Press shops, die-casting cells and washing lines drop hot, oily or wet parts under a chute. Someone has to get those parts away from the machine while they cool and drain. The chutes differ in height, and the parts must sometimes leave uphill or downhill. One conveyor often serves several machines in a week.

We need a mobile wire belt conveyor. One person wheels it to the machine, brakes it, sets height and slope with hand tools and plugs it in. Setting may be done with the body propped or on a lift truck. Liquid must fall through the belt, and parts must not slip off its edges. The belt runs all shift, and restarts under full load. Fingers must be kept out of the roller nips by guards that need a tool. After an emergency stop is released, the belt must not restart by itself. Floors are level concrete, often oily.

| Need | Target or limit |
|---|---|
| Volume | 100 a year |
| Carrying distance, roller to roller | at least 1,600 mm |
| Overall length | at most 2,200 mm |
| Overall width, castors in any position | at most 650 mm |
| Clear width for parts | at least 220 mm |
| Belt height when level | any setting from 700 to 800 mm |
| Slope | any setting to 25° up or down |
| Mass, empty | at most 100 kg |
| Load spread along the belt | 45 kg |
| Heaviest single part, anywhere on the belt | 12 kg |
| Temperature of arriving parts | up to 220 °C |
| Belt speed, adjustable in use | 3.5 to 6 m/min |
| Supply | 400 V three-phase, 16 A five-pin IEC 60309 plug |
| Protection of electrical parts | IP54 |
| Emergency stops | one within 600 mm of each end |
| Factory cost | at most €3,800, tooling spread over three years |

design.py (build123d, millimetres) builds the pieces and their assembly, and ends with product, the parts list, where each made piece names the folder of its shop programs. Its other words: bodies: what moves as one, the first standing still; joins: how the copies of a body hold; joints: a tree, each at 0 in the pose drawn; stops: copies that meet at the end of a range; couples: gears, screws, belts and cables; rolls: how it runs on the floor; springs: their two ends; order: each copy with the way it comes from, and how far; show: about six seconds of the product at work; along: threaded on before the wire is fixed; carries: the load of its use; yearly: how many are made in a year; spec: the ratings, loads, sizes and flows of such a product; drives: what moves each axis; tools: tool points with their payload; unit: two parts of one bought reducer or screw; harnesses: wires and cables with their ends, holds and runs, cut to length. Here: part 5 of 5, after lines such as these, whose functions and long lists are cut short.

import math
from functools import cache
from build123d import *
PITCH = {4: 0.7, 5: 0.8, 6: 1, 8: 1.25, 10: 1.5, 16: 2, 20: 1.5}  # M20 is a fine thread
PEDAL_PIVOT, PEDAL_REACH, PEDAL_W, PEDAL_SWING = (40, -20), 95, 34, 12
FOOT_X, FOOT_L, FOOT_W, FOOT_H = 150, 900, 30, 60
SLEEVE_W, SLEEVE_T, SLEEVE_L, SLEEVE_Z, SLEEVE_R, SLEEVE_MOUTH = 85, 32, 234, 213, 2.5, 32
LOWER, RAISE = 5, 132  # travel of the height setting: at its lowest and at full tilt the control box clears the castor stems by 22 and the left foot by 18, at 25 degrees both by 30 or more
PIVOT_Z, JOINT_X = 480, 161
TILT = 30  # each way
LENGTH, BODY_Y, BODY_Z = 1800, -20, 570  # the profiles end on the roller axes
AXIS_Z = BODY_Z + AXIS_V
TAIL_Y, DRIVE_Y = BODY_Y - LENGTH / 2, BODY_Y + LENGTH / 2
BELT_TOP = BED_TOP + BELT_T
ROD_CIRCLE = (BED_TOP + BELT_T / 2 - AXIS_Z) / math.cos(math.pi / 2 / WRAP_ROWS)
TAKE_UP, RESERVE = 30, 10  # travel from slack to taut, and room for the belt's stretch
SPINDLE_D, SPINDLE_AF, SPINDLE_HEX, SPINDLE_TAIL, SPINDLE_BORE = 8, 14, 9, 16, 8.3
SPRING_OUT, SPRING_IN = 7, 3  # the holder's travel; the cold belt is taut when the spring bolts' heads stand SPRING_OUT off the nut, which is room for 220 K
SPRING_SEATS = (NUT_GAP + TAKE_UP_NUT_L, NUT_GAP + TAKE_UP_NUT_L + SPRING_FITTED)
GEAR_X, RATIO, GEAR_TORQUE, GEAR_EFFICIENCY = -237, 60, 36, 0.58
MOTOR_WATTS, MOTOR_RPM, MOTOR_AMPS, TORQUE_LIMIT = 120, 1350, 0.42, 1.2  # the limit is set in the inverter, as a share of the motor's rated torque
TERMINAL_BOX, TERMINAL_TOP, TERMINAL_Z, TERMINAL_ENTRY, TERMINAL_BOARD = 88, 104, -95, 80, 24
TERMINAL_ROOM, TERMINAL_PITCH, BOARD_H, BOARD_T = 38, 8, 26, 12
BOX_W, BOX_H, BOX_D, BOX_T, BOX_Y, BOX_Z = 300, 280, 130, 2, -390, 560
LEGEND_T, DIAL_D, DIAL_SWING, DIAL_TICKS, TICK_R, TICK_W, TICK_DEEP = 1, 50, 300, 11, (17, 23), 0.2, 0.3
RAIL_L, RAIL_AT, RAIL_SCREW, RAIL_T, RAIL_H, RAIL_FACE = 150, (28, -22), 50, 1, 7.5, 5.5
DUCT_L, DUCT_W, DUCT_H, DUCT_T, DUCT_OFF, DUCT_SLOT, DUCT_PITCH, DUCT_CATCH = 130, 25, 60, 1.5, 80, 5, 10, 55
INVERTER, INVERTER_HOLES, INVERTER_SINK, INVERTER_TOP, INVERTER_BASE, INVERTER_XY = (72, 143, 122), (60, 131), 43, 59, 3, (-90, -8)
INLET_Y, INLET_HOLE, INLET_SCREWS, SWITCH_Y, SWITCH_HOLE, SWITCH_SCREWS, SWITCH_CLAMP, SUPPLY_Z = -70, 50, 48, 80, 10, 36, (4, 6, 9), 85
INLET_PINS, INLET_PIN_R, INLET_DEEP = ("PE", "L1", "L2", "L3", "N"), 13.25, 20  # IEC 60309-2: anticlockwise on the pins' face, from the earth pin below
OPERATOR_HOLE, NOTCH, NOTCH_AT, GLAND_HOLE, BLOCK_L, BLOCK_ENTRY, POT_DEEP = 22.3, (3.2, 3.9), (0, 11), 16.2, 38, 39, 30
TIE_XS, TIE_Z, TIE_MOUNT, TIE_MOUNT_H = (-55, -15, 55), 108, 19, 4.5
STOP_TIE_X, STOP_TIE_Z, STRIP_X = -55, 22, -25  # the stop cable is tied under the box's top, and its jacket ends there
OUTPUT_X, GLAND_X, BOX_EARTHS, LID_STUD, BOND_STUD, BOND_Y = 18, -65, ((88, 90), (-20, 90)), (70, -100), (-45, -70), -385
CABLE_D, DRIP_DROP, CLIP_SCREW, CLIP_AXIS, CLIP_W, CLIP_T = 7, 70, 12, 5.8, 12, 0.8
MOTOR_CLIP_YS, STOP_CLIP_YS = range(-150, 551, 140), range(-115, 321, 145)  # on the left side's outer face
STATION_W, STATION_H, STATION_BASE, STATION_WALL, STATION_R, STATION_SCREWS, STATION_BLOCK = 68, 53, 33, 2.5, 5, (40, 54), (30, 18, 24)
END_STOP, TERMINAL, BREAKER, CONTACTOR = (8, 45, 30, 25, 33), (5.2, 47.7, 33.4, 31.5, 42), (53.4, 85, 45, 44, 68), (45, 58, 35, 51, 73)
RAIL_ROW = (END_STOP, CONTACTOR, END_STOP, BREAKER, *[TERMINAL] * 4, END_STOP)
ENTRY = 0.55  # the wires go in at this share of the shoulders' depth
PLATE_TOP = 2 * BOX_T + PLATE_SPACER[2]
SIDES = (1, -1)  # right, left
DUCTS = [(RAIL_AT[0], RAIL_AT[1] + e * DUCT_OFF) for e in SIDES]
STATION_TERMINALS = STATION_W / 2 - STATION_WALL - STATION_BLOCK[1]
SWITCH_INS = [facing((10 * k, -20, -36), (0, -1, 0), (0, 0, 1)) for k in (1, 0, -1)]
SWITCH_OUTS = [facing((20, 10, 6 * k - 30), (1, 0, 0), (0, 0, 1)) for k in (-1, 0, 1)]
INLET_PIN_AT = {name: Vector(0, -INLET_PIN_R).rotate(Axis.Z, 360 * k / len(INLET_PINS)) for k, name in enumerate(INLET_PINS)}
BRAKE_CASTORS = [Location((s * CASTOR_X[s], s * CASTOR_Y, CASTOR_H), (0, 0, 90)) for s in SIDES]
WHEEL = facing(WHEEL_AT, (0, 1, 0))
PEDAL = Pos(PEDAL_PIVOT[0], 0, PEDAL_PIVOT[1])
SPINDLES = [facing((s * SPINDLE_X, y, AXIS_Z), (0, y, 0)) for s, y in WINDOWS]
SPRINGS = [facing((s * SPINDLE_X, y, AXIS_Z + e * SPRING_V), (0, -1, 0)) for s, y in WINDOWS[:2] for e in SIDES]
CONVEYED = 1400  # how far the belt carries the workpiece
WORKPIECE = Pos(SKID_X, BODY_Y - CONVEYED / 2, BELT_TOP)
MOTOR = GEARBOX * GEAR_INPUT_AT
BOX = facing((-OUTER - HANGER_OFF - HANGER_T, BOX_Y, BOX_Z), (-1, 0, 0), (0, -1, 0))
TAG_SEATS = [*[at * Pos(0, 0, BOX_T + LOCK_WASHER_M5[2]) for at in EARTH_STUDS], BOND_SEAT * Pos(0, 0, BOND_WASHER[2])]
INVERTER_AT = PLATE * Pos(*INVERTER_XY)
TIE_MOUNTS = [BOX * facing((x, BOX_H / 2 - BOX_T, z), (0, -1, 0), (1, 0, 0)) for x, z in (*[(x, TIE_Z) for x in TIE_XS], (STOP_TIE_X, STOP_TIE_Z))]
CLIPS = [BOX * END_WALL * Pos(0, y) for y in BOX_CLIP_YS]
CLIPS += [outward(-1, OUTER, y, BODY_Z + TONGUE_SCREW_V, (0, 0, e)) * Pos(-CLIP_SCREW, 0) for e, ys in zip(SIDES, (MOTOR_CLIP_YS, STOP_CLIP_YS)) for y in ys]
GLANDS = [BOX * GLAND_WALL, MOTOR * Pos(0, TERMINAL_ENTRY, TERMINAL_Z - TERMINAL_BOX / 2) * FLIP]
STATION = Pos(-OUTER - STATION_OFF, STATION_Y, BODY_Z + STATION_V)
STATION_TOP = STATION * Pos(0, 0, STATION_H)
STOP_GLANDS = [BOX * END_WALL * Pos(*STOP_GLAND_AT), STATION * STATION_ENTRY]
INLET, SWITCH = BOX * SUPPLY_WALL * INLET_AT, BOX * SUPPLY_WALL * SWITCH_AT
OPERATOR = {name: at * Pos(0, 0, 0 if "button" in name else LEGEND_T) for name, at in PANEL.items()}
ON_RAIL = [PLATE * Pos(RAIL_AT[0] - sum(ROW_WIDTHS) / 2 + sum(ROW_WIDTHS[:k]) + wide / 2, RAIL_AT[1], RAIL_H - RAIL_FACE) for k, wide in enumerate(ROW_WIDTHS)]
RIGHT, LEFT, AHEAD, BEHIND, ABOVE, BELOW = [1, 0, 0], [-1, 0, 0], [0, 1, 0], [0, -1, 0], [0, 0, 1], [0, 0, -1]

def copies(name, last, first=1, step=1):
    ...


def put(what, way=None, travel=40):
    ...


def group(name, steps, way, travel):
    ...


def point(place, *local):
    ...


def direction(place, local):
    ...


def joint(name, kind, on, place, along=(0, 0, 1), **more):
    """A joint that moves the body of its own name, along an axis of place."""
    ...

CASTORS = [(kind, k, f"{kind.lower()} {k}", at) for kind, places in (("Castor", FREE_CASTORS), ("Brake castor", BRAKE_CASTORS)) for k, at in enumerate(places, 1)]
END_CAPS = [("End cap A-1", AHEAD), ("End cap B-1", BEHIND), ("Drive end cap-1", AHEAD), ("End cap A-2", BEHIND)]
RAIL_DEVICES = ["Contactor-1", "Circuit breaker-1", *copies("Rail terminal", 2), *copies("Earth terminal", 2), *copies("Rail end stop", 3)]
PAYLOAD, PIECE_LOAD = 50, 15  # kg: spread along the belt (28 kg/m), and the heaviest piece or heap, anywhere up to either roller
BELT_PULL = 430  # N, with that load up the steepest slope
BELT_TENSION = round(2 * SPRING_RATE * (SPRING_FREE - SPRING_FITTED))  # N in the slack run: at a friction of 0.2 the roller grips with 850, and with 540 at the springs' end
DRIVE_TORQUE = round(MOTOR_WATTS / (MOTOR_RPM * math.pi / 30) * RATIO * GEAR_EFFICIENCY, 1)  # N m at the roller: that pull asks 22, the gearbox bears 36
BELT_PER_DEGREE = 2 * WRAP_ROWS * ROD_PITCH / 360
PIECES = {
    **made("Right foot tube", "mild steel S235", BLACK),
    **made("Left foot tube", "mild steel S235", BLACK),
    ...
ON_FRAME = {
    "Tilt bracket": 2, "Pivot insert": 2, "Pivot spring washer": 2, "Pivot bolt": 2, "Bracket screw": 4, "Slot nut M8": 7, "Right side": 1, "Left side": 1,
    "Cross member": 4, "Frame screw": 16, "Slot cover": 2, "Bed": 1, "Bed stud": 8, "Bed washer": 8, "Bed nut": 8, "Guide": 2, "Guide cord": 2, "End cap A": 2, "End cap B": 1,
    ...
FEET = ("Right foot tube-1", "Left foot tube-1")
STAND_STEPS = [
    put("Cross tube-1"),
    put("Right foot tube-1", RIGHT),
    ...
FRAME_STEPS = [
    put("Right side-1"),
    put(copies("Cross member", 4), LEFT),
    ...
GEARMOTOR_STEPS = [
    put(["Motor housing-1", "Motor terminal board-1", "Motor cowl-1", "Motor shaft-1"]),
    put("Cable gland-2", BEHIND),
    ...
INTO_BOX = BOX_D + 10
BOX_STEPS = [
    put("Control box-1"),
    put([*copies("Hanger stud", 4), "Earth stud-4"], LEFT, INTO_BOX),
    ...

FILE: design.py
STATION_STEPS = [
    put("Stop bracket-1"),
    put("Stop station base-1", ABOVE),
    put(copies("Station screw", 2), ABOVE),
    put(copies("Station nut", 2), BELOW),
    put("Stop gland-2", BEHIND),
    {"put": ["Stop gland nut-2"], "path": [[0, 10, 0], [0, 0, 40]]},
    put("Stop station contacts-1", ABOVE),
]

LID_STEPS = [put("Box lid-1"), put("Earth stud-3", LEFT), put("Earth washer-3", RIGHT), put("Earth nut-3", RIGHT), put("Lid gasket-1", RIGHT)]


# ---------------------------------------------------------------- wiring
def end(on, place, at, out, row=RIGHT, pitch=5, by="ferrule"):
    """Terminals of a unit, given in the frame of its place."""
    return {"on": on, "by": by, "at": point(place, *at), "out": direction(place, out), "row": direction(place, row), "pitch": pitch}


def rail_end(on, k, way, x=0.0):
    """On the upper (1) or lower (-1) side of the rail's k-th device."""
    _, high, _, shoulder, _ = RAIL_ROW[k]
    return end(on, ON_RAIL[k], (x, way * high / 2, RAIL_FACE + ENTRY * shoulder), (0, way, 0))


def inverter_end(x, way, z, pitch=5):
    return end("Inverter housing-1", INVERTER_AT, (x, way * INVERTER_TOP, z - PLATE_TOP), (0, way, 0), pitch=pitch)


def contact_end(name, way, x=0):
    """On the rear (1) or front (-1) side of a button's contact block."""
    return end(f"{name} contacts-1", OPERATOR[name], (x, way * BLOCK_L / 2, -BLOCK_ENTRY), (0, way, 0))


def earth_end(k, out, on=None):
    return end(on or f"Earth stud-{k}", TAG_SEATS[k - 1], (0, 0, 0), out, ABOVE, by="ring M5")


PHASES = (1, 2, 3)
TOP_BOTTOM = (("top", 1), ("bottom", -1))
ENDS = {
    **{f"inlet {name}": end("Mains inlet-1", INLET, (at.X, at.Y, -INLET_DEEP), BELOW) for name, at in INLET_PIN_AT.items()},
    **{f"switch {side} {k}": end("Main switch terminals-1", SWITCH * at, (0, 0, 0), ABOVE)
       for side, places in (("in", SWITCH_INS), ("out", SWITCH_OUTS)) for k, at in zip(PHASES, places)},
    **{f"breaker {side} {k}": rail_end("Circuit breaker-1", 3, way, (k - 2) * BREAKER[0] / 3 - 2) for k in PHASES for side, way in TOP_BOTTOM},
    "breaker tap": rail_end("Circuit breaker-1", 3, -1, 2.5),  # the second chamber of the middle pole's twin terminal
    **{f"contactor {side} {k}": rail_end("Contactor-1", 1, way, (k - 2.5) * CONTACTOR[0] / 4) for k in PHASES for side, way in TOP_BOTTOM},
    **{f"hold {side}": rail_end("Contactor-1", 1, way, 1.5 * CONTACTOR[0] / 4) for side, way in TOP_BOTTOM},  # the auxiliary contact, 13 and 14
    **{f"coil {name}": end("Contactor-1", ON_RAIL[1], (e * 1.5 * CONTACTOR[0] / 4, CONTACTOR[1] / 2, 14), AHEAD) for name, e in (("A1", -1), ("A2", 1))},
    **{f"{name} {side}": rail_end(on, k, way) for side, way in TOP_BOTTOM
       for k, (name, on) in enumerate(zip(("L", "N", "PE 1", "PE 2"), copies("Rail terminal bar", 2) + copies("Earth terminal bar", 2)), 4)},
    **{f"inverter {name}": inverter_end(8 * k - 4, 1, BOX_D / 2) for k, name in enumerate(("L1", "L2", "L3", "PE"))},
    **{f"{name} {side}": contact_end(button, way, x) for side, way in (("rear", 1), ("front", -1))
       for name, button, x in (("emergency 1", "Emergency stop", -5), ("emergency 2", "Emergency stop", 5), ("reset", "Reset button", 2), ("reset tap", "Reset button", -2),
                               ("start", "Start button", 2), ("stop", "Stop button", 2))},
    "start bridge": contact_end("Start button", 1, -2),
    "inputs": inverter_end(12, 1, TIE_Z),
    "set point": inverter_end(-15, 1, TIE_Z),
    "potentiometer": end("Speed control barrel-1", OPERATOR["Speed control"], (0, 0, -POT_DEEP), BELOW),
    "box stud 1": earth_end(1, BEHIND), "box stud 2": earth_end(2, LEFT), "lid stud": earth_end(3, RIGHT), "back stud": earth_end(4, AHEAD),
    "frame stud": earth_end(5, BEHIND, "Bond screw-1"),
    "inverter out": inverter_end(OUTPUT_X, -1, BOX_D / 2, 8),
    "motor": end("Motor terminal board-1", MOTOR, (0, TERMINAL_ENTRY, TERMINAL_Z + TERMINAL_BOARD), BELOW, pitch=TERMINAL_PITCH),
    "station": end("Stop station contacts-1", STATION, (0, STATION_TERMINALS, STATION_BASE / 2), BEHIND, pitch=7),
    "stop cores": {"by": "strip", "at": point(BOX, STRIP_X, BOX_H / 2 - BOX_T - TIE_MOUNT_H - CABLE_D / 2, STOP_TIE_Z), "along": direction(BOX, RIGHT), "body": "frame"},
}
# Size and colour (EN 60204-1), amps
POWER, NEUTRAL, EARTH = ("1.5 mm2 black 600 V", 2), ("1.5 mm2 light blue 600 V", 0.05), ("1.5 mm2 green-yellow", 0)
COIL, SIGNAL = ("0.75 mm2 red 600 V", 0.05), ("0.5 mm2 dark blue 600 V", 0.01)
MOTOR_CORES = [[net, str(k), str(k), colour, MOTOR_AMPS] for k, (net, colour) in enumerate((("U", "brown"), ("V", "black"), ("W", "grey"), ("PE", "green-yellow")), 1)]
STOP_CORES = [[net, str(k), str(k), "black", amps] for k, (net, amps) in enumerate((("2L2", 0.05), ("STOP 1", 0.05), ("STOP 2", 0.01), ("SAFE", 0.01)), 1)]  # numbered
DRIP_LOOP = point(BOX, (GLAND_X - BOX_W / 2 - CLIP_AXIS) / 2, -BOX_H / 2 - DRIP_DROP, BOX_D / 2)  # hangs free, so that water runs off below the gland


def dressed(a, length, way, b):
    """A run that is bent by hand along points of the box."""
    return {"via": [a, length, *[point(BOX, *p) for p in way], b], "dressed": True}


def lead(net, kind, a, b, length, *way):
    """One wire from terminal to terminal, and its run."""
    return [net, f"{a}.1", f"{b}.1", *kind], dressed(a, length, way, b)


def ducted(net, kind, a, b, length, duct, lane, level, before=(), after=()):
    """A wire in the upper (1) or lower (2) duct, so far from its wall toward the rail and at that Z.

    It passes the slots nearest to its terminals, or the duct's open end; before and after lead it outside the duct."""
    (middle, y), away = DUCTS[duct - 1], SIDES[duct - 1]
    lane_y, ways = y + away * (lane - DUCT_W / 2), []
    for name in (a, b):
        x, height, _ = (BOX.inverse() * Pos(ENDS[name]["at"])).position
        slot, outside = middle + DUCT_PITCH * round((x - middle) / DUCT_PITCH), y + math.copysign(DUCT_W / 2 + 7, height - y)
        ways.append([(slot, outside, level), (slot, lane_y, level)] if abs(x - middle) < DUCT_L / 2 else [(x, lane_y, level)])
    return lead(net, kind, a, b, length, *before, *ways[0], *reversed(ways[1]), *after)


def harness(name, wires, runs, after="Emergency stop contacts-1", **more):
    used = [stop for run in runs for stop in run["via"] if isinstance(stop, str) and stop in ENDS]
    return {"name": name, "after": after, "ends": {stop: ENDS[stop] for stop in used}, "runs": list(runs), "wires": list(wires), **more}


def tied(*numbers):
    return {f"tie {k}": {"tie": f"Tie mount-{k}", "at": point(TIE_MOUNTS[k - 1], 0, 0, TIE_MOUNT_H + CABLE_D / 2), "along": direction(TIE_MOUNTS[k - 1], RIGHT)} for k in numbers}


def clipped(first, last):
    return {f"clip {k}": {"by": f"P-clip liner-{k}", "at": point(CLIPS[k - 1], 0, 0, CLIP_AXIS), "along": direction(CLIPS[k - 1], AHEAD)} for k in range(first, last + 1)}


def in_glands(name, places):
    return {f"gland {k}": {"by": f"{name}-{k}", "at": point(at, 0, 0, 12), "along": direction(at, ABOVE)} for k, at in enumerate(places, 1)}


def along_side(first, ys):
    """From clip to clip of a row."""
    return [stop for k in range(first, first + len(ys)) for stop in (ys.step + 0.5, f"clip {k}")][1:]


def wire_set(name, *leads, **more):
    return harness(name, *zip(*leads), **more)


# Supplies: 400 V 3P+N+E from the inlet, 2 A; 230 V between L2 and N for the contactor's coil, 0.05 A; 24 V and 10 V from the inverter, 0.02 A.
# Motor: inlet, main switch, breaker C4, contactor, inverter, cable 4 x 0.75 with its screen earthed in both glands; 0.42 A in star.
# The inverter is set to that current, limits the torque to 170% as it starts and to 120% as it runs, and trips when the belt has stalled for 3 s.
# Emergency stops, one toward each end: their first contacts lie in series with the contactor's coil, their second ones with the inverter's three-wire input.
# The reset button pulls the contactor in, which then holds itself: neither a released stop nor the returning mains powers the inverter.
# Start and stop button: the inverter's run and enable input. Speed control: its analogue input.
# Mains wires lie in the ducts, signal wires under the box's top. The closed box sheds the 30 W of its losses at 17 K over the room.
HARNESSES = [
    wire_set("Power",
             *[lead(f"L{k}", POWER, f"inlet L{k}", f"switch in {k}", length, (114, INLET_Y + INLET_PIN_AT[f"L{k}"].Y, SUPPLY_Z - INLET_PIN_AT[f"L{k}"].X))
               for k, length in zip(PHASES, (136, 122, 122))],
             *[ducted(f"1L{k}", POWER, f"switch out {k}", f"breaker top {k}", length, 1, 25 - 5 * k, 43, before=[(108 + 6 * k, SWITCH_Y + 10, 43)])
               for k, length in zip(PHASES, (156, 154, 138))],
             *[ducted(f"2L{k}", POWER, f"breaker bottom {k}", f"contactor bottom {k}", length, 2, 15, 32 + 6 * k)
               for k, length in zip(PHASES, (138, 138, 150))],
             *[ducted(f"3L{k}", POWER, f"contactor top {k}", f"inverter L{k}", length, 1, 5 + 5 * k, 46, after=[(8 * k - 102, 84, z) for z in (46, BOX_D / 2)])
               for k, length in zip(PHASES, (166, 168, 170))]),
    wire_set("Contactor coil",
             ducted("2L2", COIL, "breaker tap", "L bottom", 108, 2, 10, 30),
             lead("READY", COIL, "emergency 1 front", "reset front", 55, (80, 101, 100), (40, 101, 100)),
             ducted("READY", COIL, "reset tap front", "hold top", 160, 1, 12, 58, before=[(36, 101, 100), (38, 78, 100)]),
             ducted("A1", COIL, "reset rear", "coil A1", 165, 1, 6, 31, before=[(40, 101, 31)]),
             lead("A1", COIL, "reset tap rear", "hold bottom", 320, (36, 101, 33), (30, 88, 26), (-49, 88, 26), (-49, -64, 26), (4, -64, 26), (4, -64, 45)),
             ducted("N", NEUTRAL, "coil A2", "N top", 160, 1, 12, 26),
             lead("N", NEUTRAL, "N bottom", "inlet N", 124, (79, -74, 38), (79, -74, 98))),
    harness("Buttons",
            [[net, f"inputs.{k}", f"{name} front.1", *SIGNAL] for k, (net, name) in enumerate((("+24V", "emergency 2"), ("RUN", "start"), ("ENABLE", "stop")), 1)],
            [dressed("inputs", 95, [(-78, 130, TIE_Z)], "tie 1"),
             *[dressed(f"tie {k}", TIE_XS[k] - TIE_XS[k - 1], [], f"tie {k + 1}") for k in (1, 2)],
             *[dressed(f"tie {k}", 62, [(x, 101, TIE_Z)], f"{name} front") for k, name, x in ((1, "stop", -28), (2, "start", 6), (3, "emergency 2", 90))]],
            holds=tied(1, 2, 3)),
    wire_set("Button bridge", lead("SAFE", SIGNAL, "start bridge", "stop rear", 46, (2, 101, 30), (-28, 101, 30))),
    # The potentiometer's terminal 3 is its clockwise end, so clockwise is faster.
    harness("Speed", [[net, f"potentiometer.{pin}", f"set point.{k}", *SIGNAL] for k, (net, pin) in enumerate((("+10V", 3), ("SPEED", 2), ("0V", 1)), 1)],
            [{"via": ["potentiometer", 80, "set point"], "cover": "twisted"}]),
    wire_set("Earth",
             lead("PE", EARTH, "inlet PE", "PE 2 bottom", 104, (110, -83, SUPPLY_Z), (110, -80, 36), (89, -80, 36)),
             ducted("PE", EARTH, "PE 2 top", "inverter PE", 298, 1, 20, 20, after=[(-70, 84, z) for z in (20, BOX_D / 2)]),
             lead("PE", EARTH, "PE 1 bottom", "box stud 1", 132, (88, -85, 28), (88, -134, 28))),
    wire_set("Lid earth", lead("PE", EARTH, "box stud 2", "lid stud", 290, (40, -130, 92), (40, -60, 104), (-20, -60, 112), (-20, -100, 118))),
    harness("Frame earth", [["PE", "back stud.1", "frame stud.1", "2.5 mm2 green-yellow", 0]], [{"via": ["back stud", 85, "frame stud"]}], "Earth nut-5"),
    harness("Stop station", [[net, f"stop cores.{k}", f"{to}.1", f"0.75 mm2 {colour} 600 V", amps]
                             for (net, k, _, colour, amps), to in zip(STOP_CORES, ("L top", "emergency 1 rear", "emergency 2 rear", "start rear"))],
            [{"via": ["station", 55, "gland 2", 148, *reversed(along_side(9, STOP_CLIP_YS)), 150, "gland 1", 110, "tie 4", STRIP_X - STOP_TIE_X, "stop cores"]},
             dressed("stop cores", 215, [(70, 124, 16), (78, 80, 34), (78, 40, 34)], "L top"),
             dressed("stop cores", 134, [(70, 128, 24), (80, 102, 28)], "emergency 1 rear"),
             dressed("stop cores", 150, [(85, 132, 28), (90, 102, 28)], "emergency 2 rear"),
             dressed("stop cores", 66, [(6, 125, 26), (6, 101, 28)], "start rear")], "Clip screw-10",
            holds={**in_glands("Stop gland", STOP_GLANDS), **clipped(9, 12), **tied(4)},
            cables=[{"kind": "4x0.75 cable 600 V", "d": 6.9, "from": "station", "to": "stop cores", "cores": STOP_CORES}]),
    harness("Motor", [], [{"via": ["inverter out", 80, "gland 1", 195, DRIP_LOOP, "clip 1", 75, "clip 2", 150, *along_side(3, MOTOR_CLIP_YS), 140, "gland 2", 75, "motor"]}], "Clip screw-10",
            holds={**in_glands("Cable gland", GLANDS), **clipped(1, 8)},
            cables=[{"kind": "4x0.75 screened cable", "d": 6.9, "from": "inverter out", "to": "motor", "cores": MOTOR_CORES}]),
]

product = {
    "name": "Mobile wire belt conveyor",
    "yearly": 100,
    "pieces": PIECES,
    "bodies": {
        "base": ["Cross tube-1"],
        "sleeves": ["Right sleeve-1", "Left sleeve-1", "Right knuckle-1", "Left knuckle-1", *copies("Clamp nut", 2), *copies("Clamp screw", 4),
                    *copies("Tenon screw", 4), *copies("Locking screw", 2), *copies("Locking screw tip", 2)],
        "frame": [copy for name, count in ON_FRAME.items() for copy in copies(name, count)] + copies("Spindle", 4, 3) + copies("Lock nut", 4, 3),
        "drive roller": ["Drive tube-1", "Drive shaft-1", *copies("Drive hub", 2), *copies("Hub key", 2), *copies("Support washer", 2), *copies("Drive bearing inner", 2),
                         "Drive key-1", "Shaft spacer-1", "Gearbox hollow shaft-1", "End washer-1", "End lock washer-1", "End screw-1"],
        "rotor": ["Motor shaft-1", "Gearbox worm-1"],
        "take-up": [*copies("Take-up nut", 2), *copies("Take-up spring", 4)],
        "tail axle": ["Tail axle-1", *copies("Tail holder", 2), *copies("Axle pin", 2), *copies("Spring bolt", 4), *copies("Tail bearing inner", 2), *copies("Circlip", 2)],
        "tail roller": ["Tail tube-1", *copies("Tail hub", 2), *copies("Tail bearing outer", 2)],
        **{f"spindle {k}": [f"Spindle-{k}", f"Lock nut-{k}"] for k in (1, 2)},
        **{f"{name} swivel": [f"{kind} fork-{k}"] for kind, k, name, _ in CASTORS},
        **{f"{name} wheel": [f"{kind} wheel-{k}", f"{kind} tyre-{k}"] for kind, k, name, _ in CASTORS},
        **{f"brake pedal {k}": [f"Brake castor shoe-{k}", f"Brake castor pedal-{k}"] for k in (1, 2)},
        "main switch": ["Main switch knob-1"],
        **{name.lower(): [f"{name} head-1"] for name in (*OPERATOR, "Stop station")},
        "workpiece": ["Workpiece-1"],
    },
    "joins": [
        # MIG welds
        *[[foot, "Cross tube-1", "weld"] for foot in FEET],
        ["Post lug-1", "Cross tube-1", "weld"],
        *[[bracket, "Left foot tube-1", "weld"] for bracket in copies("Castor bracket", 2)],
        # TIG welds, tight all along
        *[[plate, "Control box-1", "weld"] for plate in ("Supply plate-1", "End plate-1")],
        *[["Box rim-1", wall, "weld"] for wall in ("Control box-1", "Supply plate-1", "End plate-1")],
        *[[plug, FEET[k // 2], "press"] for k, plug in enumerate(copies("Tube plug", 4))],
        *[[f"Bar cap-{k}", f"Return bar-{2 - k % 2}", "snap"] for k in range(1, 5)],
        *[[f"Cap dowel-{k}", cap, "press"] for k, (cap, _) in enumerate(END_CAPS, 1)],
        *[[f"Slot cover-{k}", side, "snap"] for k, side in ((1, "Right side-1"), (2, "Left side-1"))],
        *[[f"Axle pin-{k}", f"Tail holder-{k}", "press"] for k in (1, 2)],
        *[[f"Tail hub-{k}", "Tail tube-1", "press"] for k in (1, 2)],
        *[[f"Tail bearing outer-{k}", f"Tail hub-{k}", "press"] for k in (1, 2)],
        *[[f"Drive hub-{k}", other, "press"] for k in (1, 2) for other in ("Drive shaft-1", "Drive tube-1")],
        *[[f"Drive bearing inner-{k}", "Drive shaft-1", "press"] for k in (1, 2)],
        *[[stud, "Bed-1", "press"] for stud in copies("Bed stud", 8)],
        *[[stud, "Control box-1", "press"] for name in ("Hanger stud", "Plate stud") for stud in copies(name, 4)],
        *[[f"Earth stud-{k}", "Box lid-1" if k == 3 else "Control box-1", "press"] for k in range(1, 5)],
        *[[stud, "End plate-1", "press"] for stud in copies("Clip stud", 2)],
        *[[standoff, "Box rim-1", "press"] for standoff in copies("Lid standoff", 8)],
        *[[nut, "Mounting plate-1", "press"] for nut in copies("Clinch nut", 10)],
        *[[mount, "Control box-1", "glue"] for mount in copies("Tie mount", 4)],
        *[[f"Duct cover-{k}", f"Wiring duct-{k}", "snap"] for k in (1, 2)],
        ["Lid gasket-1", "Box lid-1", "glue"],
        ["Speed dial-1", "Control box-1", "glue"],
        *[[device, "Mounting rail-1", "snap"] for device in RAIL_DEVICES],
    ],
    "joints": [
        joint("height", "slide", "base", Pos(FOOT_X, 0, SLEEVE_Z), moves="sleeves", range=[-LOWER, RAISE], holds_by=["Right sleeve-1", "Post-1"]),
        joint("tilt", "hinge", "sleeves", Pos(0, 0, PIVOT_Z), RIGHT, moves="frame", range=[-TILT, TILT], holds_by=["Tilt bracket-1", "Right knuckle-1"]),
        joint("drive roller", "hinge", "frame", Pos(0, DRIVE_Y, AXIS_Z), LEFT),
        joint("rotor", "hinge", "frame", MOTOR),
        joint("take-up", "slide", "frame", Pos(0, TAIL_Y, AXIS_Z), BEHIND, range=[-TAKE_UP, 0]),
        joint("tail axle", "slide", "take-up", Pos(0, TAIL_Y, AXIS_Z), BEHIND, range=[-SPRING_IN, SPRING_OUT], after={"take-up": -SPRING_OUT}, holds_by="load"),
        joint("tail roller", "hinge", "tail axle", Pos(0, TAIL_Y, AXIS_Z), LEFT),
        *[joint(f"spindle {k}", "hinge", "frame", SPINDLES[k - 1], holds_by=[f"Lock nut-{k}", f"Abutment-{k}"]) for k in (1, 2)],
        *[joint(f"{name} swivel", "hinge", "base", at) for _, _, name, at in CASTORS],
        *[joint(f"{name} wheel", "hinge", f"{name} swivel", at * WHEEL) for _, _, name, at in CASTORS],
        *[joint(f"brake pedal {k}", "hinge", f"brake castor {k} swivel", at * PEDAL, (0, 1, 0), range=[0, PEDAL_SWING],
                holds_by=[f"Brake castor shoe-{k}", f"Brake castor fork-{k}"]) for k, at in enumerate(BRAKE_CASTORS, 1)],
        joint("main switch", "hinge", "frame", SWITCH, BELOW, range=[0, 60], holds_by=["Main switch knob-1", "Main switch body-1"]),
        joint("emergency stop", "slide", "frame", OPERATOR["Emergency stop"], BELOW, range=[0, 5]),
        joint("stop station", "slide", "frame", STATION_TOP, BELOW, range=[0, 5]),
        *[joint(name.lower(), "slide", "frame", at, BELOW, range=[0, 4]) for name, at in OPERATOR.items() if "button" in name],
        joint("speed control", "hinge", "frame", OPERATOR["Speed control"], BELOW, range=[-DIAL_SWING / 2, DIAL_SWING / 2]),
        joint("workpiece", "slide", "frame", WORKPIECE, AHEAD, range=[0, CONVEYED], loose=True),  # it rides on the running belt
    ],
    "stops": [
        {"joint": "height", "at": -LOWER, "between": ["Right knuckle-1", "Post-1"]},
        {"joint": "height", "at": RAISE, "between": ["Clamp nut-1", "Stop screw-1"]},
        *[{"joint": "tilt", "at": e * TILT, "between": ["Tilt bracket-1", "Right knuckle-1"]} for e in SIDES],
        {"joint": "take-up", "at": -TAKE_UP, "between": ["Spring bolt-1", "Spindle-1"]},
        {"joint": "take-up", "at": 0, "between": ["Tail tube-1", "Mesh belt-1"]},
        {"joint": "tail axle", "at": -SPRING_IN, "between": ["Tail holder-1", "Take-up nut-1"]},
        {"joint": "tail axle", "at": SPRING_OUT, "between": ["Spring bolt-1", "Take-up nut-1"]},
    ],
    "springs": [{"copy": f"Take-up spring-{k}", "from": ["take-up", point(at, 0, 0, SPRING_SEATS[0])], "to": ["tail axle", point(at, 0, 0, SPRING_SEATS[1])]}
                for k, at in enumerate(SPRINGS, 1)],
    "couples": [
        {"follows": "rotor", "drive": "drive roller", "ratio": RATIO, "between": ["Gearbox worm-1", "Gearbox hollow shaft-1"], "unit": True},
        {"follows": "tail roller", "drive": "drive roller", "between": ["Tail tube-1", "Drive tube-1"], "belt": "Mesh belt-1"},
        *[{"follows": f"spindle {k}", "drive": "take-up", "ratio": -360 / PITCH[SPINDLE_D], "between": [f"Spindle-{k}", f"Take-up nut-{k}"]} for k in (1, 2)],
    ],
    "drives": [{"joint": "drive roller", "by": ["Motor housing-1", "Motor shaft-1"], "rated": DRIVE_TORQUE, "peak": TORQUE_LIMIT * DRIVE_TORQUE,
                "speed": 6 * MOTOR_RPM / RATIO, "brake": False}],  # at rest the worm holds the belt
    "tools": [{"on": "Mesh belt-1", "at": [0, BODY_Y, BELT_TOP], "payload_kg": PAYLOAD}],
    "rolls": {"along": AHEAD, "wheels": [[f"{name} wheel", f"{kind} tyre-{k}"] for kind, k, name, _ in CASTORS]},
    "carries": [{"on": ["Bed-1"], "newtons": round(9.81 * PAYLOAD)}],
    "order": [
        *STAND_STEPS,
        *group("frame", FRAME_STEPS, ABOVE, 100),
        *[{"put": copies("Bracket screw", last, last - 1), "path": [[0, 0, -22], [-40 * s, 0, 0]]} for s, last in zip(SIDES, (2, 4))],
        *group("gearmotor", GEARMOTOR_STEPS, LEFT, 150),
        put("Anchor washer-1", RIGHT),
        put("Anchor washer-2", BELOW),
        put("Anchor screw-1", BELOW),
        put("End washer-1", LEFT),
        put("End lock washer-1", LEFT),
        put("End screw-1", LEFT),
        put("Shaft cap-1", LEFT),
        put(copies("Shaft cap screw", 4), LEFT),
        *group("control box", BOX_STEPS, LEFT, 100),
        put(copies("Hanger screw", 2), BELOW, 16),
        *[put(what, BELOW) for what in ("Bond screw-1", "Bond washer-1", "Earth nut-5")],
        *group("stop station", STATION_STEPS, LEFT, 60),
        put(copies("Stop bracket screw", 2), LEFT),
        *[put(what, direction(CLIPS[k - 1], ABOVE)) for k, last in enumerate(copies("Clip nut", 2) + copies("Clip screw", 10), 1)
          for what in ([f"P-clip band-{k}", f"P-clip liner-{k}"], f"Clip washer-{k}", last)],
        put([f"Stop station {part}-1" for part in ("lid", "barrel", "head")], ABOVE),
        put(copies("Duct cover", 2), LEFT, INTO_BOX),
        *group("lid", LID_STEPS, LEFT, 60),
        put(copies("Lid washer", 8), LEFT),
        put(copies("Lid screw", 8), LEFT),
        put("Workpiece-1", ABOVE, 120),
    ],
    "harnesses": HARNESSES,
    "show": [
        {"move": {"roll": 200}, "seconds": 1},
        {"move": {"height": 100}, "seconds": 1},
        {"move": {"tilt": 12, "main switch": 60}, "seconds": 1},
        {"move": {"reset button": 4}, "seconds": 0.2},
        {"move": {"reset button": 0, "start button": 4, "speed control": 90}, "seconds": 0.3},
        {"move": {"drive roller": round(CONVEYED / BELT_PER_DEGREE), "workpiece": CONVEYED, "start button": 0}, "seconds": 4, "steady": True},
    ],
    "spec": {
        "size": [1970, 500, 790],
        "grams": 81000,
        "volts": 400,
        "watts": MOTOR_WATTS,  # at the motor's shaft
        "ip": 54,  # of box and motor
        "work": [{"drive": "drive roller", "by": "motor", "out": "tail roller", "travel": 360, "newtons": BELT_PULL * ROD_CIRCLE, "rated": 1000 * DRIVE_TORQUE}],
        "loads": [{"joint": "drive roller", "newton_metres": GEAR_TORQUE}, {"on": "Tail tube-1", "newtons": 2 * BELT_TENSION, "way": AHEAD},
                  {"on": "Drive tube-1", "newtons": round(9.81 * PIECE_LOAD), "way": BELOW}],
        "mates": [["Right side-1", "slot I8"], ["Left side-1", "slot I8"], ["Post-1", "slot I8"], ["Return bar-1", "slot I6"],
                  ["Drive shaft-1", "keyed shaft 18"], ["Gearbox hollow shaft-1", "keyed hub 18"], ["Torque arm-1", "worm box 040 drive"],
                  ["Drive hub-1", "keyed hub 22"], ["Drive shaft-1", "shaft seat 6204"], ["Tail axle-1", "shaft seat 6204"],
                  ["Bearing housing-1", "housing seat 6204"], ["Tail hub-1", "housing seat 6204"], ["Gearbox housing-1", "worm box 040"],
                  ["Control box-1", "22 hole", point(OPERATOR["Start button"]), ABOVE]],
    },
}
